Hello,

We are a ship hydrodynamics group studying how much shaft power a bow foil saves a cargo ship in waves. For our own experiments we need one free-running, battery-powered 1:50 model of a bulk carrier with a sprung bow foil, this year. It will run in an indoor freshwater basin, with waves washing over the deck.

The ship is 100 m long, 16.5 m in beam and 6 m in draught, with a block coefficient of 0.65 and one 3.75 m propeller. The model must float level at the scaled draught, with turbulence stimulated to ITTC practice. The foil is 21 m by 3 m, at keel depth, about 10 m ahead of the stem. On the model it pitches ±45° against about 0.165 N m/rad.

The model should hold 0.8 m/s and its heading, for six hours of ordinary runs per charge. We must see a 5% change in shaft power, foil pitch to 0.5°, foil forces on three axes up to 10 N, and the water level at the bow to 100 mm either side of still water. Skin friction is too high at this scale, so we also need a measured forward push of 0.6 N that leaves the water undisturbed.

Our cameras follow three 50 mm markers with M5 threads. They must stand 350 mm above the deck, one of them 400 mm off the line through the others. The dock gate is 900 mm wide.

People will lift the boat by its two ends. With 5 N on one half of the foil it may heel 4° at most. If the radio link drops, all drive must stop within half a second. The foil must come off in ten minutes without opening the hull.

Parts and outside work should stay under €15,000. Our workshop machines metal, wood and plastics, welds, bends sheet, prints and lays up composites. Local firms cast, mould, forge, cut sheet, coat metal and assemble circuit boards.

Regards

**Design reasoning**

## What the scale and the foil fix

At 1:50 the hull is 2,000 mm long, 330 mm wide and draws 120 mm. It must weigh 2.0 × 0.33 × 0.12 × 0.65 × 1,000 = 51.5 kg. Weight is therefore welcome, provided it lies low.

The foil is 420 × 60 mm. At 0.8 m/s it makes ½ × 1,000 × 0.8² × 0.0252 = 8.1 N per unit of lift coefficient, so about 8 N near stall, and up to the brief's 10 N with the waves' own motion. The other load cases are:

- Lifting by the ends. With the centre of gravity about 1,004 mm from the stern and a handhold at 2,270 mm, the bow takes 505 × 1,004 / 2,270 ≈ 223 N.
- 5 N on the rudder blade.

## Main choices

| Question | Chosen | Rejected, and why |
|---|---|---|
| Hull | Two routed plywood halves, sheathed in glass and epoxy | A moulded glass shell needs a plug and a mould for one hull, and its low weight would be made up with ballast |
| Battery | Two 12 V, 12 Ah lead-acid | Lithium costs more and saves weight that must be put back |
| Propeller drive | 30 W brushless motor, direct | A 4:1 gear could put 4 × 0.085 = 0.34 N m through a 0.1 N m torque transducer |
| Foil angle | Rod up to an encoder above water | A sealed encoder at the pivot: seal drag of 5 mN m alone is 0.005 / 0.165 = 1.7°; a contactless one would stand out of a foil only 0.12 × 60 = 7.2 mm thick |
| Forward push | Ducted air fan on a load cell | A tow line ties the boat; a second screw disturbs the water |
| Off-line marker | One mast leaning 45° to port | An upright mast at the deck edge stands only 165 mm out; two leaning masts span 982 mm, too wide for the gate |
| Bow structure | Slotted 20 mm aluminium bar | A welded frame costs more and cannot be adjusted |

## Keeping 51.5 kg low

The walls are about 10 mm at the topsides, 28 mm at the bilge and 20 mm at the bottom. A steel keel plate adds 584 × 90 × 15 mm × 7.85 g/cm³ = 6.2 kg, and the batteries stand on it. Nineteen loose steel plates of 0.24 kg set trim and heel, on three seats under the aft and fore hatches.

I estimate the centre of gravity at 122 mm and the metacentre at 145 mm above the keel. With 5 N at 105 mm out, the heel is 525 / (505 × 23) = 0.045 rad, or 2.6°.

## A shaft that can be measured

The 75 mm propeller should ask about 0.025 N m at 950 rpm, an estimate still to be tested. The motor gives 0.085 N m, and its drive is limited to that, below the transducer's range. Ahead thrust goes through a nylon washer into the stern tube's bronze bush; the joint is fixed with that washer touching, so that little of it reaches the bearings. A double universal joint takes up the offset between tube and drive bed.

Two bushes, the thrust washer, a lip seal and one bearing pair lie between transducer and propeller. Their friction must be measured with the propeller off and subtracted; the washer's grows with thrust, so it must be calibrated under load.

The rudder stock is 5 mm. With 5 N at mid-blade, 52 mm below its bush's bore, it sees 260 / 12.3 = 21 MPa. If the load moves a quarter chord off the stock, it asks 5 × 10.5 = 53 N mm; the servo is rated at 250 N mm. A 250 mm parallel link brings the servo under the aft hatch.

## Foil, springs and load cell

The foil turns on a 3 mm spar at the foot of a faired strut. A rod pinned 27.75 mm behind the pivot drives an equal crank on the encoder. One torsion spring sits at each end of the rod, of 1.2 mm wire on a 14 mm coil with 5.5 and 5 turns. With E = 185 GPa, Ed⁴/64DN gives 0.078 + 0.086 = 0.164 N m/rad. The rod meets its slot in the fairing at ±45°.

A 15 N knock on a foil tip puts up to 15 × 197 / 2.65 ≈ 1,100 MPa in the spar, so it is hard-drawn spring wire.

The strut hangs from a three-axis 20 N cell. A stop plate floats 0.15 mm clear of four bushes; a cell of this size gives about 0.1 mm at its full load, here 20 N, so the stops meet at about 30 N.

## Lifting by bow and stern

Two rails run 260 mm past the stem to a cross bar. At the foremost bracket each sees 112 × 366 = 41,000 N mm, on a section modulus of about 740 mm³: 55 MPa. The foremost brackets pull up with about 270 N each. Their screws thread into aluminium bars bonded under the deck and into the thick rim of the bow, not into the 6 mm deck alone.

The stern takes the other 505 − 223 = 282 N by its own bar. This is as long as the cross bar, 484 mm, so that a hand fits round each end, about 119 mm out past the deck; at 300 mm only 27 mm would stand clear. Two 3 mm aluminium plates tie it to inserts in the transom, as the deck's two inserts should not bear a lift alone. Each plate can take its half, 141 N, 11.5 mm off its middle: 1,620 N mm on 23 mm³ at a hole, or 70 MPa. Held at its tips, the stern bar sees 141 × 142 = 20,000 N mm at a bolt hole, on about 620 mm³, and the cross bar 111 × 217 = 24,100 N mm on about 740 mm³: 32 and 33 MPa. The bars yield at about 170 MPa, the plates at about 240 MPa.

## Pieces for a single boat

| Family | Material | Process | What it asks of the shape |
|---|---|---|---|
| Hull halves | Plywood | Routed, sheathed | Split on the centre plane, open to the tool on both sides |
| Deck, bulkheads, lids | Plywood | Routed | Flat sheets |
| Hatch rings | ABS | Routed | Blind screw holes |
| Keel plate, anchors | Mild steel | Sawn, tapped, painted | Stock bar sections |
| Rails and bars | Aluminium 6063 | Sawn | Straight cuts, few holes |
| Bearing blocks, motor mount | Aluminium 6061 | Milled | Bearing seat bored from one side |
| Drive bed, cell and stern plates | Aluminium 6061 | Laser-cut, drilled | Constant thickness |
| Shafts, strut core | Stainless 316 | Turned | One diameter; flats and cross holes cut afterwards |
| Foil halves, rudder | PLA | Printed | Bores for spar and stock |
| Strut fairing, hinges, latches | PA12 | Printed | Holes with play |
| Seats, fan and mast brackets | PETG | Printed | A flat face to print on |
| Trays, rudder link | Acetal | Laser-cut, drilled | Flat, insulating |

Motor, propeller, servo, fan, sensors, controller, batteries, joints and glands are bought.

## Leads, assembly and service

Seven leads pass the aft bulkhead, five the fore one and ten the deck, in split glands that let the plugs through. Inside, the loom hangs under the side decks and leaves the batteries a free way up. A board watchdog holds the drives' relay in only while controller and receiver both send pulses.

The halves close over tubes, bulkheads and dowels; studs, transom and keel plate follow. Then come the drive line, ballast seats, rudder, batteries and trays. The deck is glued on with its hatches fitted, and the stern bar with its plates, the outrigger, fan and masts go on last.

Batteries lift straight out of the middle hatch. The drive bed is bonded in, so its units come out singly through the aft hatch, the motor after being drawn aft.

## Check against the brief

The model below still lacks three things, and its release waits for them all: a wave sensor of longer range, a foil encoder that waves cannot harm, and sealing for the Wi-Fi unit and the fan's load cell.

| Target | Verdict |
|---|---|
| Level at scaled draught | To be tested; set with the trim plates |
| ITTC stimulation | Met: 3.2 mm studs, 2.5 proud, 25 apart, at 5% of length |
| Foil size and place | Met: 420 × 60 mm, pivot 205 mm ahead, level with the keel |
| ±45°, 0.165 N m/rad | Travel met; rate 0.164 calculated, to be calibrated |
| 0.8 m/s and heading | To be tested; torque margin over three |
| Six hours | 35 W × 6 h = 210 Wh of 288 Wh, a 20-hour rating that shrinks at 1.5 A; the 35 W and the capacity at that current are to be tested |
| 5% shaft power | To be tested; depends on subtracting friction |
| Pitch to 0.5° | To be tested: at 45° the rod's arm is 27.75 × cos 45° = 19.6 mm, so play gives ±0.15 / 19.6 = ±0.44°, and the load cell's 0.05 mm of give at 10 N would add 0.15°; together that is 0.44 + 0.15 = 0.59°, a miss, so the controller subtracts the give by the cell's own reading, which leaves ±0.44°, and 0.5 − 0.44 = 0.06° for the encoder |
| Forces to 10 N | Upward and downward within range: with the net weight hung on the cell, downward makes 10 + 2 = 12 N, which a 10 N cell would miss and the 20 N one takes, at some loss of resolution. Sideways and fore-and-aft to be tested, as 10 N at the foil puts 2.7 N m on the cell; if none of 20 N bears this moment, it takes a stronger one, with its stops set anew |
| Water level ±100 mm | Missed in waves, and met only with the boat level: 61 to 261 mm from a sensor that reads 35 to 300; bow down, 1.1° of pitch uses up the spare 26 mm. For waves a sensor of longer range must stand higher, and farther ahead to keep the cross bar out of its beam, its reach worked out from the largest pitch and heave expected |
| 0.6 N push | To be tested, also for whether the jet, 297 mm above still water, leaves it undisturbed; the stern mast stands in the jet and takes back about 0.1 N, to be subtracted from the cell's reading, so the fan must push about 0.7 N, with about 6 W of air power from a 25 W fan |
| Markers | Met: lowest 398 mm above deck for 350, one 466 mm to the side for 400 |
| 900 mm gate | Met: 736 mm |
| Lift by the ends | Bow rails and stern bar met by the sums above, bonds to be tested; the stern bar is to be proof-loaded above its 282 N before anyone lifts by it |
| Heel 4° | 2.6° on estimated weights, to be tested |
| Stop in 0.5 s | About 0.1 s expected, to be tested |
| Foil off in ten minutes | To be tested; three set screws and one clip, and the rod's head must be flexed about 2 mm to clear the crank's pin |
| Waves over the deck | Missed at the foil's encoder, and not shown for the Wi-Fi unit and the fan's load cell, as said below; the rest to be tested |
| €15,000 | Not costed; served by the unmoulded hull, lead-acid batteries and stock bar. Prices must be added up before release, and delivery times too, as they decide whether the boat is ready this year |

I accept these weak spots, all but the unsealed parts:

- At 45° the rod carries about 3.4 N past the load cell; it is worked back from the angle.
- Under 10 N, pivot friction can hold the foil about 1° from its free position.
- The fan cell reads about 0.1 N of the fan's and its holder's weight at 5° of boat pitch, to be corrected from the accelerometer.
- The foil's load cell has no shield beyond the plate above it, and waves over the deck can reach it, so it is bought sealed against immersion. They can reach the foil's encoder too, which is splash-shielded but not sealed. It must be changed for a contactless one with potted electronics, calibrated in place to 0.06°, and the crank given a shaft of its own in unsealed stainless ball bearings, since a shaft seal would drag on the foil; the bearings' seats in the encoder's mount have still to be worked out. The Wi-Fi unit on the middle lid and the fan's load cell, 33 mm above the deck, have no seal in the model yet: the first needs a sealed box, the second a potted or sealed type.
- The strut's foot hangs 10 mm under the keel, so the boat needs a cradle ashore.

design.py (build123d, millimetres) builds the pieces and their assembly, and ends with product, the parts list, where each made piece names the folder of its shop programs. Its other words: bodies: what moves as one, the first standing still; joins: how the copies of a body hold; joints: a tree, each at 0 in the pose drawn; after: joints that move first; holds_by: the pair that keeps a setting, or hand, or load; stops: copies that meet at the end of a range; loops: pins that close a linkage; springs: their two ends; cables: drawn only; order: each copy with the way it comes from, and how far; show: about six seconds of the product at work; stands: false if it is held, hung or bolted down; in_place: wound, tied or threaded where it sits; yearly: how many are made in a year; spec: the ratings, loads, sizes and flows of such a product; drives: what moves each axis; balances: it walks, flies, swims or balances. Part 1 of 4:

FILE: design.py
"""Free-running 1:50 model of a bulk carrier with a sprung bow foil. In the hull's frame x runs forward from the transom, y to port, heights from the keel."""
import functools
import math

from build123d import *


# ---- Hull ----
LENGTH, BEAM, DEPTH = 2000, 330, 293
KEEL = 10  # the strut's foot hangs this far under the keel
DECK_T, TRANSOM_T, BULKHEAD_T, GLUE_LINE = 6, 12, 9, 0.15
RIM = DEPTH - DECK_T
SIDE_WALL, BILGE_WALL, BOTTOM_WALL = 10, 28, 20  # thin above the water, so that the weight lies low
WALLS = [BILGE_WALL] * 5 + [24, 14] + [SIDE_WALL] * 3  # round a station, from the centre plane to the deck
THICK_BOW_X = 1850  # ahead of this the wall stays thick, for the studs and the outrigger
SHEATH_PLIES, SHEATH_PLY = 2, 0.15  # glass cloth of 110 g/m2 in epoxy, under the paint
FOREFOOT_R = 45
# Control net of the skin: station, then half breadth and height from the keel to above the deck. Block coefficient 0.65
NET = [
    (0, (5, 0), (5, 10), (5, 70), (5, 112), (64, 113), (110, 128), (116, 210), (124, 320)),
    (50, (5, 0), (5, 10), (5, 66), (5, 103), (70, 104), (119, 119), (123, 205), (128, 320)),
    (130, (6, 0), (8, 6), (8, 55), (6, 86), (80, 88), (130, 106), (133, 200), (135, 320)),
    (230, (10, 0), (22, 2), (26, 34), (26, 60), (94, 70), (141, 96), (143, 195), (143, 320)),
    (350, (20, 0), (42, 0), (54, 24), (68, 48), (122, 64), (153, 100), (152, 195), (152, 320)),
    (500, (38, 0), (70, 0), (96, 18), (122, 48), (153, 76), (161, 120), (160, 200), (160, 320)),
    (680, (62, 0), (100, 0), (134, 18), (157, 54), (164, 90), (165, 142), (165, 215), (165, 320)),
    *[(x, (74, 0), (114, 0), (148, 19), (165, 54), (165, 98), (165, 150), (165, 220), (165, 320)) for x in (860, 970, 1080, 1190)],
    (1340, (68, 0), (106, 0), (138, 20), (160, 56), (165, 98), (165, 150), (165, 220), (165, 320)),
    (1500, (46, 0), (80, 0), (112, 20), (138, 56), (154, 98), (160, 150), (162, 220), (164, 320)),
    (1640, (24, 0), (50, 0), (78, 18), (102, 54), (122, 98), (136, 150), (149, 220), (162, 320)),
    (1750, (10, 0), (30, 0), (52, 16), (69, 52), (85, 96), (101, 150), (125, 220), (158, 320)),
    (1815, (6, 0), (20, 0), (37, 16), (50, 50), (62, 95), (74, 150), (96, 220), (154, 320)),
    (1870, (4, 0), (14, 0), (27, 16), (37, 50), (43, 95), (51, 150), (66, 220), (102, 320)),
    (1940, (3, 0), (7, 0), (15, 16), (19, 50), (21, 95), (24, 150), (31, 220), (50, 320)),
    (2002, (2, 0), (2, 2), (2, 16), (2, 50), (2, 95), (2, 150), (2, 220), (2, 320)),
]
COUNTER = [(-5, 112.7), (42, 105.5), (76, 99.75), (119, 87), (150, 71), (166, 46), (167, 26), (182, 9), (240, -2)]  # stern profile, 20.25 over the propeller's tips
BED_Z = 8
TROUGH_TOP = 130
TROUGHS = [(205, 340, 24, 13, TROUGH_TOP), (285, 560, BED_Z - GLUE_LINE, 20, TROUGH_TOP), (520, 690, BED_Z - GLUE_LINE, 34, TROUGH_TOP)]  # from, to, floor, half width and top of the drive line's seat
DOWEL_D, DOWEL_L, DOWELS = 8, 30, [(760, 10), (1280, 10), (1850, 45)]
STUD_D, STUD_HOLE, STUD_PROUD, STUD_SUNK, STUD_BORE = 3.2, 3.4, 2.5, 17.5, 18  # set in epoxy
STUD_X, STUD_Z = LENGTH - 100, range(20, 271, 25)
AFT_BULKHEAD_X, FORE_BULKHEAD_X = 698, 1320

# ---- Hatches: two ovals and a round one, hinged on one side and latched on the other ----
OVAL_A, HATCH_B = 255, 138
OVAL_X, ROUND_X, ROUND_TURN = (425, 1015), 1580, 65
RING_T, RING_W, RING_LAP, RING_PILOT = 10, 32, 18, 8
GASKET_T, GASKET_GAP, GASKET_BAND = 6, 4.2, (21, 31)  # softest closed-cell EPDM sponge, squeezed by 30%
LID_T, LID_CHAMFER, LID_PILOT = 8, 1.5, 6.5
LID_Z = RING_T + GASKET_GAP
LID_TOP = LID_Z + LID_T
HINGE_Y, HINGE_Z, HINGE_OPEN = -133, LID_TOP + 4, 110
HINGE_X = {OVAL_A: (-65, 65), HATCH_B: (-22, 22)}
HINGE_W, HINGE_FOOT, HINGE_LEG, HINGE_PIN, HINGE_PIN_D, KNUCKLE_R, NOTCH_Y = 34, 6, 4, 30, 5, 7, -116
LEAF_W, LEAF_T, LEAF_RIB, LEAF_Y, HEEL, HEEL_T = 16, 3.5, 13, -80, 15, 8
BASE_SCREWS, LEAF_SCREWS = [(-12, -122), (12, -122)], [(-12, -107), (12, -107)]
LATCHES = {OVAL_A: [(-120, 68), (120, 68)], HATCH_B: [(0, 85)]}
LATCH_HUB_R, HANDLE_LIFT, HANDLE_T = 12.5, 1.2, 7
HANDLE_L, HANDLE_END_R, HANDLE_ARCH = 66, 7, 4
SPINDLE_D, SPINDLE_FLATS, SEAL_GAP, SEAL_GROOVE, LATCH_INSERT_L = 14, 10, 1.6, 19.4, 8
PAWL_L, PAWL_T, PAWL_HUB_R, PAWL_FLOOR, PAWL_NOSE_R, PAWL_LAND, PAWL_RAMP = 32, 8, 12, 2, 10, 2.5, 27
PILOT = 2.3  # for thread-forming screws of 2.9
PRINT_PLAY = 0.3  # on printed holes that something is bonded into
BUSH_LEAD = 0.2
SEAM = 0.5  # width and depth of the groove where two shells meet

# ---- Slotted aluminium bars, 20 x 20 with a 6 slot ----
BAR, BAR_BORE, BAR_CORE, BAR_SPOT, CAP_T = 20, 4.2, 3.8, 10, 3
SLOT = [(3.1, 10), (3.1, 8.2), (5.5, 8.2), (5.5, 6.6), (2.8, 3.9)]
BAR_Z, BAR_TOP = DEPTH + BAR / 2, DEPTH + BAR
RAIL_X, RAIL_L, RAIL_Y = 1732, 528, 25
RAIL_END = RAIL_X + RAIL_L
CROSS_L, UPRIGHT_L, SHORT_L = 484, 114, 70
UPRIGHT_X, BRIDGE_X = RAIL_END - BAR / 2, 2128
STERN_BAR_X, STERN_BAR_L, STERN_BOLTS = 10, CROSS_L, (-100, 100)  # its ends are the after handholds
HOLD_Y, HOLD_W, HOLD_T, HOLD_Z = 80, 20, 3, (245, 267, BAR_Z)  # two plates tie it to the transom
HOLD_INSERTS = [(s * HOLD_Y, z) for s in (-1, 1) for z in HOLD_Z[:2]]
FAN_RAIL_L, FAN_RAIL_Y, FAN_RAIL_BOLTS = 100, 15, (-38, 40)
FAN_RAIL_X = STERN_BAR_X + BAR / 2 + FAN_RAIL_L / 2
MID_BAR_X, MID_BAR_Y, MID_BAR_L, MID_BOLTS = 1315, 12, 276, (-110, 45)
STUB_BAR_Y = 85
BRACKET_X, BRACKET_T, BRACKET_HOLE = (1748, 1826, 1904), 3, 12
BACKING_W, BACKING_T, BACKING_END = 12, 8, 6  # the outrigger is bolted through the deck into two bars
BACKING_X, BACKING_Y, BACKING_L = BRACKET_X[1], RAIL_Y + BAR / 2 + BRACKET_HOLE, BRACKET_X[2] - BRACKET_X[0] + 2 * BACKING_END
REBATE = (BACKING_X, BACKING_X + BACKING_L / 2 + 9, RIM - BACKING_T - GLUE_LINE, BACKING_Y + BACKING_W / 2 + 0.3, RIM + 20)  # their fore ends are bedded in the thick rim of the bow

# ---- Drive line ----
SHAFT_D, SHAFT_Z, BORE = 5, 42, 5.05
PROP_D, PROP_PITCH, PROP_X, PROP_HUB = 75, 76.9, 66, 20
PROP_SHAFT_X, PROP_SHAFT_L, PROP_THREAD = 74, 203, 17
TUBE_D, TUBE_WALL, TUBE_SEAT = 8, 0.5, 8.2
TUBE_X, TUBE_L = 92.5, 122
BUSH_D, BUSH_L, FLANGE_D, FLANGE_T, RECESS_D, RECESS_T = 6.8, 12, 11, 3, 7.5, 1.8  # bonded in with the shaft as their mandrel
SEAL_D, SEAL_W, SEAL_SEAT, HOUSING_D, HOUSING_L = 10, 4, 4.3, 15, 6  # radial shaft seal 5 x 10 x 4 in the inboard bush
HOUSING_END = TUBE_X + TUBE_L + HOUSING_L
COLLAR_D, COLLAR_L, COLLAR_WASHER_T, END_FLOAT = 12, 8, 1.2, 0.1
COLLAR_X = HOUSING_END + END_FLOAT + COLLAR_WASHER_T
JOINT_X, JOINT_L, JOINT_HUB, JOINT_SCREWS, JOINT_CROSSES = 266, 42, 11.5, (5, 37), (15, 27)  # a double joint: 0.4 of offset between tube and bed bends each cross by 2 degrees
STUB_X, STUB_L = (297, 442), (57, 99)
BED_T = 5
BED_TOP = BED_Z + BED_T
AXIS_H = SHAFT_Z - BED_TOP
BED = [(300, 19), (535, 19), (535, 33), (650, 33)]
BLOCK_X, BLOCK_L, BLOCK_W, BLOCK_H, BLOCK_LIP = (309, 462), 16, 21, 41, 2
FOOT_W, FOOT_T, FOOT_Y = 38, 8, 15.5
BEARING_D, BEARING_SEAT, BEARING_W, LIP_BORE = 16, 15.99, 5, 13  # bearing 625
SPACER_L = BLOCK_L - BLOCK_LIP - 2 * BEARING_W
TETHER_SCREWS = [(-6, -22.5), (6, -22.5)]
COUPLER_X, MOTOR_COUPLER_X, COUPLER_L, COUPLER_SCREWS = (340, 424), 527, 32, (5, 27)
TORQUE_X, TORQUE_L, TORQUE_W, TORQUE_HOLES, TORQUE_HOLE_Z, TORQUE_SEAM_Z = 374, 48, 28, (9, 39), 15, 24
STAY_T, STAY_R, STAY_H, STAY_FOOT, STAY_SCREW_Y = 2, 2, 52, 26, -2
ENCODER_X, ENCODER_L = 484, 36
MOTOR_X, MOTOR_L, MOTOR_W, MOTOR_SHAFT, MOTOR_PILOT, MOTOR_PCD = 568, 74, 57, 6, 25, 40
# The board sets the drive's torque limit to the motor's rating, 85% of the transducer's range. The propeller asks 0.025 N m at 0.8 m/s (950 rpm), and meets the limit near 1600 rpm.
TORQUE_LIMIT, LIMIT_PER_VOLT = 0.085, 0.015  # N m
MOUNT_T, MOUNT_W, MOUNT_H, MOUNT_L, MOUNT_SCREW = 6, 60, 58, 24, (-16, 24)

# ---- Rudder: NACA 0024, stock at quarter chord ----
RUDDER_CHORD, RUDDER_SPAN, RUDDER_Z, RUDDER_THICK, HELM = 42, 100, 2.5, 0.24, 35
STOCK_X, STOCK_Z, STOCK_L, STOCK_PIN_Z, STOCK_FLAT, FLAT_L = 31.5, 25, 166, 60, 0.5, 6
TRUNK_Z, TRUNK_L = 106, 59
TUBE_GROOVES = [((155, 0, SHAFT_Z), (215, 0, SHAFT_Z)), ((STOCK_X, 0, 100), (STOCK_X, 0, 150))]
TILLER_R, TILLER_T, TILLER_TURN, HUB_R = 25, 8, 70, 7
TILLER_Z = TRUNK_Z + TRUNK_L + FLANGE_T
LINK_L, LINK_TURN, LINK_T, LINK_Z, LINK_BORE, LINK_BUSH_D, LINK_BUSH_L = 250, -12, 5, TILLER_Z + TILLER_T, 5, 4.9, 5.4  # it brings the servo under the aft hatch
SERVO_X, SERVO_Y, _ = Vector(STOCK_X, 0) + Vector(LINK_L, 0).rotate(Axis.Z, LINK_TURN)
SHELF_X, SHELF_EDGE, SHELF_BACK, SHELF_Z, SHELF_T, SHELF_FOOT, SHELF_RIB = (-26, 46), 16, 62, 157, 6, 133, 4  # about the servo
SHELF_TOP = SHELF_Z + SHELF_T
SERVO_HOLES = [(10 + x, y) for x in (-24, 24) for y in (-5, 5)]  # standard servo, 48 x 10
BACK_T, BACK_SCREWS = 7, [(y, 160) for y in (-20, 20)]
POT_Z, POT_EAR, POT_SCREW_Z = 180, 15, 9
POT_AT = Pos(STOCK_X, 0, POT_Z)

# ---- Bow foil: NACA 0012, 420 x 60, on a parallel linkage ----
FOIL_X, FOIL_SPAN, FOIL_CHORD, FOIL_THICK, FOIL_NOSE, FOIL_SWING = 2205, 420, 60, 0.12, 6, 45
LEVER, CRANK_Z = 27.75, 378
NOTCH_W, NOTCH_L, TIP_R = 13, 41, 5
PIN_D, SPAR_L, FOIL_PIN_L = 3, 360, 60
FAIRING_NOSE, FAIRING_THICK, FAIRING_TOP = 10, 0.25, (195, 212)
CUTOUT_Z, CUTOUT_R, PIVOT_BUSH_D = 52, 16, 6
CLAMP_D, CLAMP_Z, CLAMP_L, CLAMP_FLOOR, CLAMP_BOLT, CLAMP_SCREW_Z = 33, 222, 45, 8, 7.5, (10, 28)
STOP_W, STOP_T, STOP_HOLE, STOP_GAP, STOP_STUD_L = 62, 3, 7, 0.15, 40  # the load cell gives 0.1 at its full 20 N
STOP_FLANGE_D, STOP_FLANGE_T, STOP_FLOAT = 9, 1, 0.4
STOP_BUSH = (STOP_HOLE - 2 * STOP_GAP, STOP_T + 2 * STOP_GAP, STOP_FLANGE_D, STOP_FLANGE_T, 4 + 2 * STOP_FLOAT)
STOP_Z = CLAMP_Z + CLAMP_L
CORE_D, CORE_Z, CORE_FLAT, CORE_FLAT_L, CORE_PIN_Z, CORE_PIN_L = 8, 8, 0.8, 28, 100, 12
CORE_L, CORE_FLAT_Z = STOP_Z - CORE_Z, CLAMP_Z + sum(CLAMP_SCREW_Z) / 2
CELL, CELL_H, CELL_AHEAD, CELL_BOLT = 40, 20, 4, (14, 9)
PLATE_T, PLATE_X, PLATE_BOLT_X = 3, (-55, 45), (-10, 18)
EYE_W, EYE_L, EYE_UNDER, EYE_THREAD = 6, 30, 4, 7
ROD_Z = EYE_L - EYE_UNDER - EYE_THREAD
ROD_L, ROD_THREAD = CRANK_Z - 2 * ROD_Z, 10
SLEEVE_D, SLEEVE_L, FULL_TURNS = 11.4, (NOTCH_W - EYE_W / 2) / 2 - 0.1, {1: 5, -1: 4}
WIRE, COIL_R, COIL_PITCH, TANG_AT, TANG_R, TANG_L, TANG_HOLE = 1.2, 7, 1.4, 10, 1.7, 2.5, 1.3  # two springs give 0.165 N m/rad, with 610 MPa at the stops
COIL_SEAT_D, COIL_SEAT_L = 2 * COIL_R - WIRE, 2.2  # turned to the bore of the coil as wound
CRANK_T, ENCODER_SHAFT, ENCODER_Y, ENCODER_PILOT, ENCODER_PCD = 6, 6, 32.5, 36, 48
ENCODER_FLANGE_T, SPLASH_T, SPLASH_GAP, DRAIN_D = 7, 1.5, 0.5, 3  # a web that clears the shaft keeps splashes off the encoder's bearing
BACK_PLATE_T, BACK_PLATE_BOLTS = 5, (-37, 42)
PLUG_Y, PLUG_LEAN, PLUG_L, PLUG_TAIL = 32, 37, 108, 11
ARCH_R, ARCH_SLEEVE, ENCODER_LEAD, SHRINK_T, CUFF_L = 62, 70, 5, 0.8, 4  # the encoder's lead arches aft from its plug, in a sleeve for so many degrees
PROBE_AHEAD, PROBE_BACK, PROBE_SHELF = 23, 6, 12

# ---- Air fan on its load cell ----
FAN_Z, DUCT_D, DUCT_X, DUCT_L = 417, 60, 78, 57
BEAM_X, BEAM_Z, BEAM_T, BEAM_L, BEAM_HOLES = 76, 326, 6, 51, ((5, 12), (39, 46))
LUG_T, POST_T, PRINTED_T, FAN_BOLT_X, CELL_STOP = 7, 11, 7, 66, 0.8
FAN_RING_D, FAN_RING_L, FAN_EAR_D, FAN_EAR_L = DUCT_D + 8, 28, 10, 14

# ---- Masts and markers ----
MAST_D, MAST_WALL, SPHERE_D, SPHERE_SEAT = 12, 1, 50, 24.75
STERN_MAST_L, BOW_MAST_L, RAKED_MAST_L = 535, 316, 380
MAST_FOOT_BOLT, MAST_FOOT_H, MAST_PLAY = 19, 32, 0.2
PINCH_Y, PINCH_Z, PINCH_LUG, PINCH_SLIT = -10, 25, 10, 1.6
NECK_L, SPIGOT_L, MARKER_THREAD = 17, 15, 8
RAKE, RAKE_Y, RAKE_H, RAKE_BOLTS, KNUCKLE_W, CHEEK_T, RAKE_SEAT = 45, 120, 32, (-34, 23), 20, 6.5, 12
FERRULE_L, FERRULE_SUNK, TOPMAST_D, TOPMAST_L = 36, 23, 8, 73
DRIVER_L, RAKED_DRIVER_AT, DRIVER_FACE, DRIVER_LAMP_Z, DRIVER_SCREWS = 46, 208, 22, 34, [(y, 8.5) for y in (-4.5, 4.5)]

# ---- Supply and electronics ----
FLOOR_X, FLOOR_L, FLOOR_W, FLOOR_T, FLOOR_THREAD = 1009, 584, 90, 15, 8  # the floor is a steel bar, the fixed ballast
FLOOR_Z = BOTTOM_WALL + GLUE_LINE
FLOOR_TOP = FLOOR_Z + FLOOR_T
BATTERY, BATTERY_X, STRAP_STUDS = (151, 98, 95), (-58, 58), (-116, 0, 116)  # they lie across the boat, so that they and their wing nuts go straight up through the middle hatch
STRAP, STRAP_Z, STRAP_STUD_L, FUSE_X, CHARGE_X, CHARGE_EARS = (248, 20, 8), FLOOR_TOP + BATTERY[2], 120, 44, -58, (-20, 20)
STRAP_TOP, STRAP_SCREWS = STRAP_Z + STRAP[2], [FUSE_X, *(CHARGE_X + x for x in CHARGE_EARS)]
TRAY_X, TRAY_ENDS, TRAY_W, TRAY_T, PILLAR_L = (-219, 219), (-56, 76), 180, 5, 120
FAR_PILLARS, NEAR_PILLARS = ([(x, y) for y in (-32, 32)] for x in (-49, 66))  # under the deck, and under the hatch
TRAY_BUSH, TRAY_SLOT, TRAY_FLARE, TRAY_SLIDE = (6, TRAY_T + 0.3, 11, 1.5, 4.2), 6.4, 2, 14
TRAY_Z = FLOOR_TOP + PILLAR_L
TRAY_TOP = TRAY_Z + TRAY_T
TRAYS = [Pos(FLOOR_X + x, 0, TRAY_Z) * Rot(0, 0, turn) for x, turn in zip(TRAY_X, (0, 180))]
BALLAST, BALLAST_STUDS, BALLAST_SLIDE, BALLAST_STUD_L = (100, 56, 6), (-25, 25), 12, 90
ANCHOR, ANCHOR_WEB = (80, 20, 6), 10  # two hand-tight wing nuts squeeze the chock's web between anchor and plates with 2.2 MPa
BALLAST_STUD_SUNK = ANCHOR_WEB + ANCHOR[2]
# Stacks of trim ballast under the aft and the fore hatch: x, y, height of the seat and plates; more lie to starboard, against the raked mast
STACKS = [(560, 64, 66, 7), (560, -64, 66, 9), (ROUND_X, 0, 40, 3)]
BOARD, BOARD_LIFT, BOARD_HOLES = (100, 170, 1.6), 8, [(i * x, j * y) for x, y in ((45, 80), (33, 30)) for i in (-1, 1) for j in (-1, 1)]
CONTROLLER, CONTROLLER_HOLES = (86, 137, 25), [(x, y) for x in (-35, 35) for y in (-55, 55)]
PORT_Y = {"controller A": 16, "controller B": -38}
GLAND_D, GLAND_Z, GLAND_PITCH, GLAND_H, GLAND_THREAD, GLAND_NUT_T = 16, 235, 30, 24, 15, 4.5  # split glands: every plug passes the bare hole
SWITCH_D, SWITCH_NUT_T, WASHER_T, WASHER_GAP, SOCKET_PITCH = 12, 4, 1.5, 1.25, 22
GLAND_HOLE, SWITCH_HOLE = GLAND_D + 0.5, SWITCH_D + 0.5
LOOM_X, LOOM_Y, LOOM_DROP, LOOM_PITCH = (912, 1118), 137, 8, 5  # the loom hangs under the side decks, and leaves the batteries a free way up
LOOMS = {1: ["foil encoder", "probe", "controller supply", "supply", "fuse"], -1: ["foil cell", "raked marker", "bow marker", "receiver", "wifi", "stern marker"]}
AFT_LEADS = ["motor", "fan", "servo", "rudder angle", "shaft encoder", "torque", "fan cell"]
AFT_Y = {lead: (3 - k) * GLAND_PITCH for k, lead in enumerate(AFT_LEADS)}
FORE_Y = {lead: k * GLAND_PITCH for lead, k in (("probe", 3), ("foil encoder", 2), ("foil cell", -1), ("raked marker", -2), ("bow marker", -3))}
SOCKETS = {**{lead: (-43, (3 - k) * SOCKET_PITCH) for k, lead in enumerate(AFT_LEADS)}, "supply": (43, 68), "controller supply": (43, 54), "probe": (43, 42), "foil encoder": (43, 26), "foil cell": (43, 8),
           "bow marker": (43, -7), "raked marker": (43, -18), "receiver": (43, -32), "wifi": (43, -46), "stern marker": (43, -57), "controller A": (-2, -50), "controller B": (18, -50)}

# ---- Deck fittings ----
DECK_GLANDS = {"fan cell": (100, -85), "fan": (100, 85), "stern marker": (1262, -104), "wifi": (1288, -80), "receiver": (1288, -45), "raked marker": (1378, -92),
               "bow marker": (1420, -114), "probe": (1362, 120), "foil cell": (1735, -76), "foil encoder": (1735, 76)}
SWITCH_AT = (1288, 10)
CLIPS, SPARE_CLIP, EDGE_CLIP = [(245, -131), (630, -150), (880, -154), (1130, -154)], (1310, -150), (570, -154)
RAIL_TIES, MAST_TIES, TIE_W, TIE_T = [(x, s) for s in (-1, 1) for x in (2004, 2070)], (-70, -150), 2.5, 1
WIFI_AT, RECEIVER_AT = (1028, -14), (900, -33)  # clear of the handles' swing

HEADING = -90  # the boat lies with its bow toward -y
ORIGIN, X, Y, Z = (0, 0, 0), Vector(1, 0, 0), Vector(0, 1, 0), Vector(0, 0, 1)
CUT = Mode.SUBTRACT


# ======== Features that many pieces share ========
def block(x0, x1, y0, y1, z0, z1, mode=Mode.ADD):
    with Locations(((x0 + x1) / 2, (y0 + y1) / 2, (z0 + z1) / 2)):
        Box(abs(x1 - x0), abs(y1 - y0), abs(z1 - z0), mode=mode)


def boss(start, way, d, length, mode=Mode.ADD):
    with Locations(Plane(start, z_dir=way)):
        Cylinder(d / 2, length, align=(Align.CENTER, Align.CENTER, Align.MIN), mode=mode)


def bore(start, way, d, length):
    boss(start, way, d, length, CUT)


def drilled(start, way, d, depth):
    """A blind hole that ends in the drill's point."""
    bore(start, way, d, depth)
    with Locations(Plane(Vector(start) + Vector(way) * depth, z_dir=way)):
        Cone(d / 2, 0, d / 2 / math.tan(math.radians(59)), align=(Align.CENTER, Align.CENTER, Align.MIN), mode=CUT)


def tapped(start, way, d, depth):
    """A blind thread, with the tap drill three pitches deeper."""
    pitch = {3: 0.5, 4: 0.7, 5: 0.8}[d]
    drilled(start, way, d - pitch, depth + 3 * pitch)
    bore(start, way, d, depth)


def outline(points, plane=Plane.XY, radius=0):
    with BuildSketch(plane) as sketch:
        Polygon(*points, align=None)
        if radius:
            fillet(sketch.vertices(), radius)
    return sketch.sketch


def slab(length, width, radius, plane=Plane.XY):
    with BuildSketch(plane) as sketch:
        RectangleRounded(length, width, radius)
    return sketch.sketch


def turned(points, axis=Axis.Z):
    """Revolves (radius, length) points about Z or X."""
    revolve(outline(points if axis == Axis.Z else [p[::-1] for p in points], Plane.XZ), axis)


def hexagon(flats, z0, z1, mode=Mode.ADD):
    with BuildSketch(Plane.XY.offset(z0)) as sketch:
        RegularPolygon(flats / 2, 6, major_radius=False)
    extrude(sketch.sketch, z1 - z0, mode=mode)


def oval(a, b, z=0):
    with BuildSketch(Plane.XY.offset(z)) as sketch:
        Circle(a) if a == b else Ellipse(a, b)
    return sketch.sketch


def lever(hub, end, reach, plane=Plane.XY):
    """Two rounds joined by their tangents, the smaller one along +x."""
    turn = math.acos((hub - end) / reach)
    c, s = math.cos(turn), math.sin(turn)
    with BuildSketch(plane) as sketch:
        with BuildLine():
            ThreePointArc((hub * c, hub * s), (-hub, 0), (hub * c, -hub * s))
            Line((hub * c, -hub * s), (reach + end * c, -end * s))
            ThreePointArc((reach + end * c, -end * s), (reach + end, 0), (reach + end * c, end * s))
            Line((reach + end * c, end * s), (hub * c, hub * s))
        make_face()
    return sketch.sketch


def naca(chord, thick, nose, plane=Plane.XY):
    """A symmetric four-digit section with its leading edge at x = nose."""
    spots = [(1 - math.cos(math.pi * k / 15)) / 2 for k in range(16)]
    half = lambda s: 5 * thick * chord * (0.2969 * s ** 0.5 - 0.126 * s - 0.3516 * s ** 2 + 0.2843 * s ** 3 - 0.1036 * s ** 4) + 0.45 * s ** 3  # trailing edge 0.9 thick
    side = [(nose - chord * s, half(s)) for s in spots]
    with BuildSketch(plane) as sketch:
        with BuildLine():
            girth = side[::-1] + [(x, -y) for x, y in side[1:]]
            for k in range(0, len(girth) - 2, 2):
                ThreePointArc(*girth[k:k + 3])
            Line(girth[-1], girth[0])
        make_face()
    return sketch.sketch


def on(point, way, along=None):
    return (Plane(point, z_dir=way) if along is None else Plane(point, along, way)).location


def spread(piece, places):
    return [place * piece for place in places]


# ======== Hull ========
def knots(count):
    return [0] * 3 + list(range(count - 2)) + [count - 3] * 3


def faired(values, t):
    """The cubic B-spline over these control values, at t."""
    k, span = knots(len(values)), min(int(t), len(values) - 4) + 3
    d = list(values[span - 3:span + 1])
    for r in (1, 2, 3):
        for j in range(3, r - 1, -1):
            a = (t - k[j + span - 3]) / (k[j + 1 + span - r] - k[j + span - 3])
            d[j] = d[j - 1] * (1 - a) + d[j] * a
    return d[3]


@functools.cache
def hull_form(inside=False):
    """The port side's moulded form, or the room inside its wall, a little past the centre plane and the deck."""
    sections = []
    for step in range(3 * (len(NET) - 3) + 1):
        poles = [faired([Vector(row[0], *row[i]) for row in NET], step / 3) for i in range(1, 9)]
        x = poles[0].X
        poles = [Vector(x, -20, 0), Vector(x, poles[0].Y / 2 - 2, 0), *poles]
        if inside:
            bow = faired([row[0] > THICK_BOW_X for row in NET], step / 3)
            poles = [p + (0, -wall - bow * (BILGE_WALL - wall), BOTTOM_WALL) for p, wall in zip(poles, WALLS)]
        top = Vector(x, poles[0].Y, poles[-1].Z)
        sections.append(Wire([Edge.make_bspline(poles, knots(len(poles)), 3), Edge.make_line(poles[-1], top), Edge.make_line(top, poles[0])]))
    return Solid.make_loft(sections)


def hull_room():
    """What is bonded in may fill this: the port side's room, less the glue line."""
    return Pos(0, -GLUE_LINE, GLUE_LINE) * hull_form(inside=True)


def hull_profile():
    with BuildSketch(Plane.XZ) as sketch:
        with BuildLine():
            Spline(*COUNTER)
            low = COUNTER[-1][1]
            Line(COUNTER[-1], (LENGTH - FOREFOOT_R, low))
            RadiusArc((LENGTH - FOREFOOT_R, low), (LENGTH, low + FOREFOOT_R), -FOREFOOT_R)
            Polyline((LENGTH, low + FOREFOOT_R), (LENGTH, RIM), (COUNTER[0][0], RIM), COUNTER[0])
        make_face()
        split(bisect_by=Plane.YZ.offset(TRANSOM_T))
    return sketch.sketch


def trough_outline(x0, x1, floor, top):
    return slab(x1 - x0, top - floor, 10, Plane.XZ.shift_origin(((x0 + x1) / 2, 0, (floor + top) / 2)))


@functools.cache
def stud_places(side=1):
    skin = max(hull_form().faces(), key=lambda f: f.area)
    hits = [hit for z in STUD_Z for hit in skin.find_intersection_points(Axis((STUD_X, 0, z), Y))]
    return [on((p.X, p.Y * side, p.Z), Vector(n.X, n.Y * side, n.Z) * math.copysign(1, n.Y)) for p, n in hits]


@functools.cache
def make_port_hull():
    """Routed from laminated marine plywood, and sealed with epoxy. The sheath is laid over halves, keel seam and transom once they are glued; it is a coat, and not drawn"""
    with BuildPart() as hull:
        extrude(hull_profile(), BEAM, dir=Y)
        add(hull_form(), mode=Mode.INTERSECT)
        add(hull_form(inside=True), mode=CUT)
        for *trough, half_width, top in (*TROUGHS, REBATE):
            extrude(trough_outline(*trough, top), half_width, dir=Y, mode=CUT)
        for a, b in TUBE_GROOVES:
            bore(a, Vector(b) - Vector(a), TUBE_SEAT, math.dist(a, b))
        for x, z in DOWELS:
            bore((x, 0, z), Y, DOWEL_D, DOWEL_L / 2 + 1)
        for place in stud_places():
            out = place.z_axis.direction
            drilled(place.position + out, -out, STUD_HOLE, STUD_BORE + 1)
    return hull.part


def make_starboard_hull():
    with BuildPart() as hull:
        add(mirror(make_port_hull(), Plane.XZ, mode=Mode.PRIVATE))
    return hull.part


def frame(form, x, low=0):
    """The whole cross-section of a form at x, laid flat: y across, height along the piece's y."""
    half = Plane.YZ.offset(x).to_local_coords(section(form, Plane.YZ.offset(x), mode=Mode.PRIVATE).faces()[0])
    with BuildSketch() as sketch:
        add(half)
        with Locations((0, low)):
            Rectangle(BEAM, RIM - low, align=Align.MIN, mode=Mode.INTERSECT)
        mirror(about=Plane.YZ)
    return sketch.sketch


def make_transom():
    with BuildPart() as transom:
        extrude(frame(hull_form(), TRANSOM_T - 2, COUNTER[0][1] - 2), TRANSOM_T, dir=Z)
        for y, z in BACK_SCREWS:
            drilled((y, z, TRANSOM_T), -Z, 2, TRANSOM_T - 3)
        for y, z in HOLD_INSERTS:
            bore((y, z, 0), Z, INSERT_HOLE, BLIND_L)  # blind, so that no water gets in
    return transom.part


def bulkhead(narrow_face, glands):
    with BuildPart() as wall:
        extrude(frame(hull_room(), narrow_face), BULKHEAD_T, dir=Z)
        with Locations(*[(y, GLAND_Z) for y in glands.values()]):
            Hole(GLAND_HOLE / 2)
    return wall.part


def make_aft_bulkhead():
    return bulkhead(AFT_BULKHEAD_X - 2, AFT_Y)


def make_fore_bulkhead():
    return bulkhead(FORE_BULKHEAD_X + BULKHEAD_T + 2, FORE_Y)


HATCHES = [(Pos(x, 0, DEPTH), OVAL_A) for x in OVAL_X] + [(Pos(ROUND_X, 0, DEPTH) * Rot(0, 0, ROUND_TURN), HATCH_B)]


def ring_screws(a):
    return [(i * (a - 9) * math.cos(math.pi / 4), j * (HATCH_B - 9) * math.sin(math.pi / 4)) for i in (-1, 1) for j in (-1, 1)]


OUTRIGGER_BRACKETS = [on((x, s * (RAIL_Y + BAR / 2), DEPTH), Z, Y * s) for s in (-1, 1) for x in BRACKET_X]
OUTRIGGER_BOLTS = [(x, s * BACKING_Y) for s in (-1, 1) for x in BRACKET_X]
STUB_BRACKET = on((MID_BAR_X + SHORT_L - BAR, STUB_BAR_Y - BAR / 2, DEPTH), Z, -Y)
BAR_BOLTS = ([(STERN_BAR_X, y) for y in STERN_BOLTS] + [(FAN_RAIL_X + x, s * FAN_RAIL_Y) for s in (-1, 1) for x in FAN_RAIL_BOLTS] + [(MID_BAR_X, MID_BAR_Y + y) for y in MID_BOLTS])
DECK_INSERTS = BAR_BOLTS + [tuple((STUB_BRACKET * Pos(BRACKET_HOLE, 0)).position)[:2]]
BACKED_INSERTS, BLIND_INSERTS = ([p for p in DECK_INSERTS if (p[0] == STERN_BAR_X) == backed] for backed in (True, False))  # the transom closes a hole from below; elsewhere the insert has a closed end
RING_SCREWS = [tuple((place * Pos(p)).position)[:2] for place, a in HATCHES for p in ring_screws(a)]
INSERT_D, INSERT_HOLE, INSERT_L, BLIND_L, BLIND_THREAD = 6, 6.1, 6, 10, 8  # knurled, and potted in epoxy


def make_deck():
    half = Pos(0, 0, -RIM) * section(hull_form(), Plane.XY.offset(RIM), mode=Mode.PRIVATE).faces()[0]
    with BuildPart() as deck:
        with BuildSketch():
            add(half)
            Rectangle(LENGTH, BEAM, align=Align.MIN, mode=Mode.INTERSECT)
            mirror(about=Plane.XZ)
            for place, a in HATCHES:
                with Locations((place.position.X, 0)):
                    add(oval(a - RING_LAP, HATCH_B - RING_LAP), mode=CUT)
        extrude(amount=DECK_T, dir=Z)
        for d, spots in ((INSERT_HOLE, DECK_INSERTS), (4.5, OUTRIGGER_BOLTS), (3.2, RING_SCREWS), (GLAND_HOLE, DECK_GLANDS.values()), (SWITCH_HOLE, [SWITCH_AT])):
            with Locations(*spots):
                Hole(d / 2)
    return deck.part


def make_backing_bar():
    """Bonded under the deck, it takes the screws of three brackets, which are set in sealant; it bears the boat's being lifted by its cross bar"""
    with BuildPart() as bar:
        block(-BACKING_L / 2, BACKING_L / 2, -BACKING_W / 2, BACKING_W / 2, 0, BACKING_T)
        with Locations(*[(x - BACKING_X, 0) for x in BRACKET_X]):
            Hole(4 / 2)
    return bar.part


FLOOR_HOLES = [(x, 0) for x in STRAP_STUDS] + [(t - math.copysign(1, t) * x, y) for t in TRAY_X for x, y in FAR_PILLARS + NEAR_PILLARS]


def make_keel_plate():
    with BuildPart() as plate:
        block(-FLOOR_L / 2, FLOOR_L / 2, -FLOOR_W / 2, FLOOR_W / 2, 0, FLOOR_T)
        for x, y in FLOOR_HOLES:
            tapped((x, y, FLOOR_T), -Z, 4, FLOOR_THREAD + 1.5)
    return plate.part


def pin(d, length, edge=0.3):
    with BuildPart() as part:
        boss((0, 0, 0), Z, d, length)
        chamfer(part.edges().filter_by(GeomType.CIRCLE), edge)
    return part.part


def tube(d, inner, length):
    with BuildPart() as part:
        boss((0, 0, 0), Z, d, length)
        Hole(inner / 2)
    return part.part


def collar_bush(d, length, flange, height, inner):
    """The flange stands on z = 0, and the barrel hangs under it."""
    with BuildPart() as bush:
        turned([(inner / 2, -length), (d / 2 - BUSH_LEAD, -length), (d / 2, BUSH_LEAD - length), (d / 2, 0), (flange / 2, 0), (flange / 2, height), (inner / 2, height)])
    return bush.part


def make_trip_stud():
    return pin(STUD_D, STUD_SUNK + STUD_PROUD)


# ======== Hatches ========
def base_screws(a):
    return [(h + x, y) for h in HINGE_X[a] for x, y in BASE_SCREWS]


def hatch_ring(a):
    """Its pilot holes are blind, so that no water passes the gasket by."""
    with BuildPart() as ring:
        extrude(oval(a, HATCH_B), RING_T)
        extrude(oval(a - RING_W, HATCH_B - RING_W), RING_T, mode=CUT)
        for x, y in ring_screws(a):
            drilled((x, y, 0), Z, PILOT, RING_PILOT)
        for x, y in base_screws(a):
            drilled((x, y, RING_T), -Z, PILOT, RING_PILOT)
    return ring.part


def hatch_gasket(a):
    with BuildPart() as gasket:
        for inset, mode in zip(GASKET_BAND, (Mode.ADD, CUT)):
            extrude(oval(a - inset, HATCH_B - inset), GASKET_T, mode=mode)
    return gasket.part


def hatch_lid(a):
    """Painted plywood: stiff enough to press the gasket at its ends, and light enough for the centre of gravity."""
    with BuildPart() as lid:
        extrude(oval(a, HATCH_B), LID_T)
        chamfer(lid.edges().sort_by(Axis.Z)[-1], LID_CHAMFER)
        for h in HINGE_X[a]:
            extrude(slab(HINGE_W + 2, 40, 3.5, Plane((h, NOTCH_Y - 20, 0))), LID_T, mode=CUT)
            for x, y in LEAF_SCREWS:
                drilled((h + x, y, LID_T), -Z, PILOT, LID_PILOT)
        with Locations(*LATCHES[a]):
            Hole(SPINDLE_D / 2)
    return lid.part


def make_oval_ring():
    return hatch_ring(OVAL_A)


def make_round_ring():
    return hatch_ring(HATCH_B)


def make_oval_gasket():
    return hatch_gasket(OVAL_A)


def make_round_gasket():
    return hatch_gasket(HATCH_B)


def make_oval_lid():
    return hatch_lid(OVAL_A)


def make_round_lid():
    return hatch_lid(HATCH_B)


def make_hinge_base():
    """Heights from the deck, y from the hatch's middle. Its leg stands on the deck and takes the push of the open lid; a lead passes behind the leg."""
    back, cheek = HINGE_Y - HEEL, LEAF_W / 2 + 0.2
    with BuildPart() as base:
        block(-HINGE_W / 2, HINGE_W / 2, back, NOTCH_Y - 2, RING_T, RING_T + HINGE_FOOT)
        block(-HINGE_W / 2, HINGE_W / 2, back, back + HINGE_LEG, 0, RING_T)
        block(-HINGE_PIN / 2, HINGE_PIN / 2, back, HINGE_Y - KNUCKLE_R - 0.3, RING_T, HINGE_Z - HEEL_T / 2)
        for s in (-1, 1):
            block(s * cheek, s * HINGE_PIN / 2, HINGE_Y - KNUCKLE_R - 0.3, HINGE_Y + KNUCKLE_R + 0.3, RING_T, HINGE_Z)
            boss((s * cheek, HINGE_Y, HINGE_Z), X * s, 2 * KNUCKLE_R + 0.6, HINGE_PIN / 2 - cheek)
        bore((-HINGE_PIN / 2, HINGE_Y, HINGE_Z), X, HINGE_PIN_D + 0.2, HINGE_PIN)  # the pin is bonded in
        for x, y in BASE_SCREWS:
            bore((x, y, RING_T), Z, 3.2, HINGE_FOOT)
    return base.part


def make_hinge_leaf():
    """Its heel meets the base when the lid stands open, past its centre."""
    opened = ((-HEEL, HEEL_T / 2), (-HEEL, -HEEL_T / 2), (-2, -HEEL_T / 2))
    heel = [tuple(Vector(0, HINGE_Y, HINGE_Z) + Vector(0, y, z).rotate(Axis.X, -HINGE_OPEN))[1:] for y, z in opened]
    with BuildPart() as leaf:
        side = [(HINGE_Y, LID_TOP), (LEAF_Y, LID_TOP), (LEAF_Y, LID_TOP + LEAF_T), (LEAF_SCREWS[0][1], LID_TOP + LEAF_RIB), *heel]
        extrude(outline(side, Plane.YZ), LEAF_W / 2, both=True)
        extrude(slab(HINGE_W, LEAF_Y - NOTCH_Y - 1, 3, Plane((0, (LEAF_Y + NOTCH_Y + 1) / 2, LID_TOP))), LEAF_T)
        boss((-LEAF_W / 2, HINGE_Y, HINGE_Z), X, 2 * KNUCKLE_R, LEAF_W)
        bore((-LEAF_W / 2, HINGE_Y, HINGE_Z), X, HINGE_PIN_D + 0.3, LEAF_W)
        for x, y in LEAF_SCREWS:
            bore((x, y, LID_TOP), Z, 3.2, LEAF_T)
    return leaf.part


def make_latch_handle():
    """Heights from the deck; the grip lies inboard when the latch is shut. The hub bottoms on the lid, so that its O-ring 14 x 2 is squeezed by a fifth."""
    grip = LID_TOP + HANDLE_LIFT
    with BuildPart() as handle:
        extrude(lever(LATCH_HUB_R, HANDLE_END_R, HANDLE_L, Plane((0, 0, grip), -Y, Z)), HANDLE_T + HANDLE_ARCH)
        with BuildSketch(Plane.YZ.shift_origin((0, 0, grip))):
            with BuildLine():
                heel, tip = LATCH_HUB_R + 1, -HANDLE_L - HANDLE_END_R - 1
                ThreePointArc((heel, HANDLE_T), (-HANDLE_L / 3, HANDLE_T + HANDLE_ARCH - 0.5), (tip, HANDLE_T / 2))
                Polyline((tip, HANDLE_T / 2), (tip, 0), (-HANDLE_L, 0))
                ThreePointArc((-HANDLE_L, 0), (-(HANDLE_L + heel) / 2, HANDLE_ARCH), (-heel, 0))
                Polyline((-heel, 0), (heel, 0), (heel, HANDLE_T))
            make_face()
        extrude(amount=LATCH_HUB_R + 1, both=True, mode=Mode.INTERSECT)
        boss((0, 0, LID_TOP + 0.05), Z, 2 * LATCH_HUB_R - 1, HANDLE_LIFT)
        bore((0, 0, LID_TOP), Z, SEAL_GROOVE, SEAL_GAP)
        boss((0, 0, PAWL_FLOOR), Z, SPINDLE_D - 0.3, LID_TOP + SEAL_GAP - PAWL_FLOOR)
        for s in (-1, 1):
            block(s * SPINDLE_FLATS / 2, s * SPINDLE_D, -SPINDLE_D, SPINDLE_D, 0, LID_Z - 1, CUT)
        bore((0, 0, PAWL_FLOOR), Z, 5, LATCH_INSERT_L + 1)  # heat-set insert M4
    return handle.part


def make_latch_pawl():
    """Its ramp rides under the hatch ring and draws the lid onto the gasket"""
    reach, edge = PAWL_L - PAWL_NOSE_R, PAWL_HUB_R + 1
    ramp = [(PAWL_LAND, 0), (edge, 0), (edge, (PAWL_LAND - edge) * math.tan(math.radians(PAWL_RAMP)))]
    with BuildPart() as pawl:
        extrude(lever(PAWL_HUB_R, PAWL_NOSE_R, reach, Plane((0, 0, -PAWL_T), Y, Z)), PAWL_T)
        for s in (-1, 1):
            extrude(outline([(s * x, z) for x, z in ramp], Plane.XZ), reach, dir=Y, mode=CUT)
        revolve(outline(ramp, Plane.XZ.offset(-reach)), Axis((0, reach, 0), Z), 180, mode=CUT)
        boss((0, 0, -PAWL_T), Z, 2 * PAWL_HUB_R, LID_Z + PAWL_T - 0.2)
        with BuildSketch(Plane.XY.offset(PAWL_FLOOR)):
            Circle(SPINDLE_D / 2 + 0.05)
            Rectangle(SPINDLE_FLATS + 0.4, 2 * SPINDLE_D, mode=Mode.INTERSECT)
        extrude(amount=LID_Z, mode=CUT)
        bore((0, 0, LID_Z - 1.4), Z, SPINDLE_D + 0.1, 2)
        Hole(4.5 / 2)
    return pawl.part


# ======== Slotted bars, along z about their middle ========
def bar_section():
    with BuildSketch() as sketch:
        RectangleRounded(BAR, BAR, 1)
        with PolarLocations(0, 4):
            Polygon(*SLOT[::-1], *[(-x, y) for x, y in SLOT], align=None, mode=CUT)
        Circle(BAR_BORE / 2, mode=CUT)
    return sketch.sketch


def slotted_bar(length, holes=(), d=4.5, thread=0):
    with BuildPart() as bar:
        extrude(bar_section(), length / 2, both=True)
        for z in holes:
            bore((-BAR / 2, 0, z), X, d, BAR)
            if d < 5:
                bore((BAR_CORE, 0, z), X, BAR_SPOT, BAR / 2)
        if thread:
            bore((0, 0, length / 2), -Z, 5, thread)
    return bar.part


RAIL_THREAD = 12


def make_rail():
    return slotted_bar(RAIL_L, thread=RAIL_THREAD)


def make_cross_bar():
    return slotted_bar(CROSS_L, (-RAIL_Y, RAIL_Y), 5.5)


def make_upright():
    return slotted_bar(UPRIGHT_L)


def make_short_bar():
    return slotted_bar(SHORT_L)


def make_stern_bar():
    return slotted_bar(STERN_BAR_L, STERN_BOLTS)


def make_fan_rail():
    return slotted_bar(FAN_RAIL_L, FAN_RAIL_BOLTS)


def make_mid_bar():
    return slotted_bar(MID_BAR_L, MID_BOLTS)


def make_stern_plate():
    """Along x by its height from the keel; it ties the stern bar to the transom, for lifting"""
    low, high = HOLD_Z[0] - 9, HOLD_Z[-1] + 9
    with BuildPart() as plate:
        extrude(slab(high - low, HOLD_W, 3, Plane(((low + high) / 2, 0, 0))), HOLD_T)
        for z in HOLD_Z:
            bore((z, 0, 0), Z, 4.5, HOLD_T)
    return plate.part


# ======== Drive line ========
def make_propeller_shaft():
    return pin(SHAFT_D, PROP_SHAFT_L, 0.5)


def make_aft_stub():
    return pin(SHAFT_D, STUB_L[0], 0.5)


def make_fore_stub():
    return pin(SHAFT_D, STUB_L[1], 0.5)


def make_stern_tube():
    return tube(TUBE_D, TUBE_D - 2 * TUBE_WALL, TUBE_L)


def flanged_bush(flange, height, recess, depth):
    with BuildPart() as bush:
        turned([(BORE / 2, -BUSH_L), (BUSH_D / 2 - 0.3, -BUSH_L), (BUSH_D / 2, -BUSH_L + 0.3), (BUSH_D / 2, 0), (flange / 2, 0), (flange / 2, height),
                (recess / 2 + 0.3, height), (recess / 2, height - 0.3), (recess / 2, height - depth), (BORE / 2, height - depth)])
    return bush.part


def make_tube_bush():
    """The flange's recess takes an O-ring 5 x 1.5 under the tiller, and grease outboard."""
    return flanged_bush(FLANGE_D, FLANGE_T, RECESS_D, RECESS_T)


def make_seal_bush():
    """The stern tube's inboard bush; the lip seal is pressed in below its thrust face"""
    return flanged_bush(HOUSING_D, HOUSING_L, SEAL_D, SEAL_SEAT)


def make_thrust_collar():
    with BuildPart() as collar:
        add(pin(COLLAR_D, COLLAR_L))
        Hole(BORE / 2)
        bore((0, 0, COLLAR_L / 2), X, 3, COLLAR_D)
    return collar.part


BLOCK_SCREWS = [(x + BLOCK_L / 2, s * FOOT_Y) for x in BLOCK_X for s in (-1, 1)]
MOUNT_SCREWS = [(MOTOR_X + MOUNT_SCREW[0], s * MOUNT_SCREW[1]) for s in (-1, 1)]
STAY_SCREWS = [(TORQUE_X + x, STAY_SCREW_Y) for x in TORQUE_HOLES]
MOTOR_HOLES = [(MOTOR_PCD / 2 * math.cos(a), MOTOR_PCD / 2 * math.sin(a)) for a in map(math.radians, range(45, 360, 90))]


def make_drive_bed():
    with BuildPart() as bed:
        extrude(outline([(x, -y) for x, y in BED] + BED[::-1], radius=3), BED_T)
        with Locations(*BLOCK_SCREWS, *MOUNT_SCREWS, *STAY_SCREWS):
            Hole(3 / 2)
    return bed.part


def make_bearing_block():
    """About the shaft, which lies along x; the seat for two bearings 625 opens forward."""
    side = [(FOOT_W / 2, -AXIS_H), (FOOT_W / 2, FOOT_T - AXIS_H), (BLOCK_W / 2, FOOT_T - AXIS_H), (BLOCK_W / 2, BLOCK_H - AXIS_H)]
    with BuildPart() as housing:
        extrude(outline(side + [(-y, z) for y, z in side[::-1]], Plane.YZ), BLOCK_L, dir=X)
        fillet(housing.edges().filter_by(Axis.X).group_by(Axis.Z)[1].sort_by(Axis.Y)[1:3], 2.5)
        bore((0, 0, 0), X, LIP_BORE, BLOCK_L)
        bore((BLOCK_LIP, 0, 0), X, BEARING_SEAT, BLOCK_L)
        chamfer(housing.edges().filter_by(GeomType.CIRCLE).sort_by(Axis.X)[-1], 0.4)
        for s in (-1, 1):
            bore((BLOCK_L / 2, s * FOOT_Y, -AXIS_H), Z, 3.4, FOOT_T)
        for y, z in TETHER_SCREWS:
            tapped((BLOCK_L, y, z), -X, 3, 7)
    return housing.part


def make_bearing_spacer():
    return tube(BEARING_D - 0.2, LIP_BORE, SPACER_L)


def make_motor_mount():
    """About the shaft, with the motor's face at x = 0."""
    with BuildPart() as mount:
        block(-MOUNT_T, 0, -MOUNT_W / 2, MOUNT_W / 2, -AXIS_H, MOUNT_H - AXIS_H)
        block(-MOUNT_L, 0, -MOUNT_W / 2, MOUNT_W / 2, -AXIS_H, FOOT_T - AXIS_H)
        bore((0, 0, 0), -X, MOTOR_PILOT, MOUNT_T)
        for y, z in MOTOR_HOLES:
            bore((0, y, z), -X, 4.5, MOUNT_T)
        for x, y in MOUNT_SCREWS:
            bore((x - MOTOR_X, y, -AXIS_H), Z, 3.4, FOOT_T)
    return mount.part

def make_torque_stay():
    """A bent angle that keeps the transducer's body from turning"""
    y = TORQUE_W / 2
    with BuildPart() as stay:
        with BuildSketch(Plane.YZ) as side:
            Polygon((y - STAY_FOOT, 0), (y + STAY_T, 0), (y + STAY_T, STAY_H), (y, STAY_H), (y, STAY_T), (y - STAY_FOOT, STAY_T), align=None)
            fillet(side.vertices().sort_by_distance((y + STAY_T, 0))[0], STAY_R + STAY_T)
            fillet(side.vertices().sort_by_distance((y, STAY_T))[0], STAY_R)
        extrude(amount=TORQUE_L)
        for x in TORQUE_HOLES:
            bore((x, STAY_SCREW_Y, 0), Z, 3.4, STAY_T)
            bore((x, y, AXIS_H + TORQUE_HOLE_Z), Y, 3.4, STAY_T)
    return stay.part


# ======== Rudder ========
STOCK_TURN = TILLER_TURN + 90
STOCK_PIN_WAY = Y.rotate(Axis.Z, -STOCK_TURN)


def make_rudder_blade():
    with BuildPart() as blade:
        extrude(naca(RUDDER_CHORD, RUDDER_THICK, RUDDER_CHORD / 4), RUDDER_SPAN, dir=Z)
        bore((0, 0, STOCK_Z - RUDDER_Z), Z, SHAFT_D + PRINT_PLAY, RUDDER_SPAN)
        bore((0, -10, STOCK_PIN_Z - RUDDER_Z), Y, 2.05, 20)
    return blade.part


def make_rudder_stock():
    """The flat for the tiller's set screw looks forward"""
    flat = TILLER_Z + TILLER_T / 2 - STOCK_Z
    with BuildPart() as stock:
        add(pin(SHAFT_D, STOCK_L, 0.5))
        block(-SHAFT_D, STOCK_FLAT - SHAFT_D / 2, -SHAFT_D, SHAFT_D, flat - FLAT_L / 2, flat + FLAT_L / 2, CUT)
        bore(Z * (STOCK_PIN_Z - STOCK_Z) - STOCK_PIN_WAY * SHAFT_D, STOCK_PIN_WAY, 2.05, 2 * SHAFT_D)
    return stock.part


def make_rudder_tube():
    return tube(TUBE_D, TUBE_D - 2 * TUBE_WALL, TRUNK_L)


def make_tiller():
    """Its set screw faces the aft hatch, and takes a long straight key from there."""
    with BuildPart() as tiller:
        extrude(lever(HUB_R, 4, TILLER_R), TILLER_T)
        Hole(BORE / 2)
        bore((TILLER_R, 0, 0), Z, 3, TILLER_T)
        bore((0, 0, TILLER_T / 2), -Y, 3, HUB_R)
    return tiller.part


def make_rudder_link():
    with BuildPart() as link:
        with BuildSketch():
            SlotCenterToCenter(LINK_L, 11)
            with GridLocations(LINK_L, 0, 2, 1):
                Circle(LINK_BORE / 2, mode=CUT)
        extrude(amount=LINK_T)
    return link.part


def make_link_bush():
    return tube(LINK_BUSH_D, 3.1, LINK_BUSH_L)


def make_servo_shelf():
    """In the hull's coordinates; bonded to the starboard side under the aft hatch, it carries the servo and the fan's speed controller"""
    aft_end, fore_end = (SERVO_X + x for x in SHELF_X)
    room, back = mirror(hull_room(), Plane.XZ), SERVO_Y - SHELF_BACK
    rib = [(SERVO_Y + SHELF_EDGE, SHELF_Z), (back, SHELF_FOOT), (back, SHELF_Z)]
    with BuildPart() as shelf:
        block(aft_end, fore_end, -BEAM / 2, back, SHELF_FOOT, SHELF_TOP)
        block(aft_end, fore_end, -BEAM / 2, SERVO_Y + SHELF_EDGE, SHELF_Z, SHELF_TOP)
        for x, way in ((aft_end, X), (fore_end, -X)):
            extrude(outline(rib, Plane.YZ.offset(x)), SHELF_RIB, dir=way)
        add(room, mode=Mode.INTERSECT)
        block(SERVO_X - 10.3, SERVO_X + 30.3, SERVO_Y - 10.3, SERVO_Y + 10.3, SHELF_Z, SHELF_TOP, CUT)
        for x, y in SERVO_HOLES:
            bore((SERVO_X + x, SERVO_Y + y, SHELF_Z), Z, PILOT, SHELF_T)
    return shelf.part


def make_potentiometer_bracket():
    """In the hull's coordinates. Its screws face the aft hatch, so that it comes out with the potentiometer on it"""
    y, z = BACK_SCREWS[1]
    with BuildPart() as bracket:
        block(TRANSOM_T, TRANSOM_T + BACK_T, -y - 8, y + 8, z - 7, POT_Z)
        block(TRANSOM_T, STOCK_X + 4, -POT_EAR - 4, 4 - POT_EAR, POT_Z - 12, POT_Z)
        bore((STOCK_X, -POT_EAR, POT_Z), -Z, PILOT, 10)
        with Locations(*[on((TRANSOM_T + BACK_T, *p), X) for p in BACK_SCREWS]):
            CounterSinkHole(1.7, 3.1, BACK_T, 90)
    return bracket.part


# ======== Bow foil, about its pivot ========
def make_foil_half():
    """The port half; turned over, it is the starboard one. Printed light and sealed, it buoys up the rod, and lies level under water."""
    tail = FOIL_NOSE - FOIL_CHORD
    with BuildPart() as foil:
        extrude(naca(FOIL_CHORD, FOIL_THICK, FOIL_NOSE, Plane.XZ), FOIL_SPAN / 2, dir=Y)
        with BuildSketch(Plane.XY.offset(-10)) as plan:
            Polygon((tail - 0.1, 0), (-NOTCH_L, 0), (-NOTCH_L, NOTCH_W), (FOIL_NOSE + 0.1, NOTCH_W), (FOIL_NOSE + 0.1, FOIL_SPAN / 2), (tail - 0.1, FOIL_SPAN / 2), align=None)
            chamfer(plan.vertices().group_by(Axis.Y)[-1], TIP_R / 2)
        extrude(amount=20, dir=Z, mode=Mode.INTERSECT)
        bore((0, 0, 0), Y, PIN_D + PRINT_PLAY, SPAR_L / 2)
        bore((-LEVER, 0, 0), Y, PIN_D + PRINT_PLAY, FOIL_PIN_L / 2)
        drilled((-LEVER - TANG_AT, NOTCH_W, 0), Y, TANG_HOLE, 4)
    return foil.part


def make_foil_spar():
    """Hard-drawn spring wire: it springs back from 15 N on a tip"""
    with BuildPart() as spar:
        Cylinder(PIN_D / 2, SPAR_L)
    return spar.part


ROD_STOP = -LEVER * math.cos(math.radians(FOIL_SWING)) + PIN_D / 2


def make_strut_fairing():
    """The rod meets the front of its slot at full pitch either way."""
    tail = FAIRING_NOSE - FOIL_CHORD
    with BuildPart() as fairing:
        extrude(naca(FOIL_CHORD, FAIRING_THICK, FAIRING_NOSE, Plane.XY.offset(-KEEL - 1)), FAIRING_TOP[1] + KEEL + 2, dir=Z)
        with BuildSketch(Plane.XZ):
            with BuildLine():
                nose, back = FAIRING_NOSE + 0.1, -FAIRING_NOSE
                ThreePointArc((back, 0), (0, -KEEL), (nose, 0))
                Polyline((nose, 0), (nose, FAIRING_TOP[0]), (tail - 0.1, FAIRING_TOP[1]), (tail - 0.1, CUTOUT_Z), (back - CUTOUT_R, CUTOUT_Z))
                RadiusArc((back - CUTOUT_R, CUTOUT_Z), (back, CUTOUT_Z - CUTOUT_R), CUTOUT_R)
                Line((back, CUTOUT_Z - CUTOUT_R), (back, 0))
            make_face()
        extrude(amount=20, both=True, mode=Mode.INTERSECT)
        bore((0, 0, CORE_Z), Z, CORE_D + PRINT_PLAY, FAIRING_TOP[1])
        bore((0, -10, 0), Y, PIVOT_BUSH_D, 20)
        bore((0, -10, CORE_PIN_Z), Y, 2.05, 20)
        slot = ROD_STOP + LEVER + 2.5
        with BuildSketch(Plane((ROD_STOP - slot / 2, 0, CUTOUT_Z - CUTOUT_R))):
            SlotOverall(slot, 4.5)
        extrude(amount=FAIRING_TOP[1], mode=CUT)
    return fairing.part
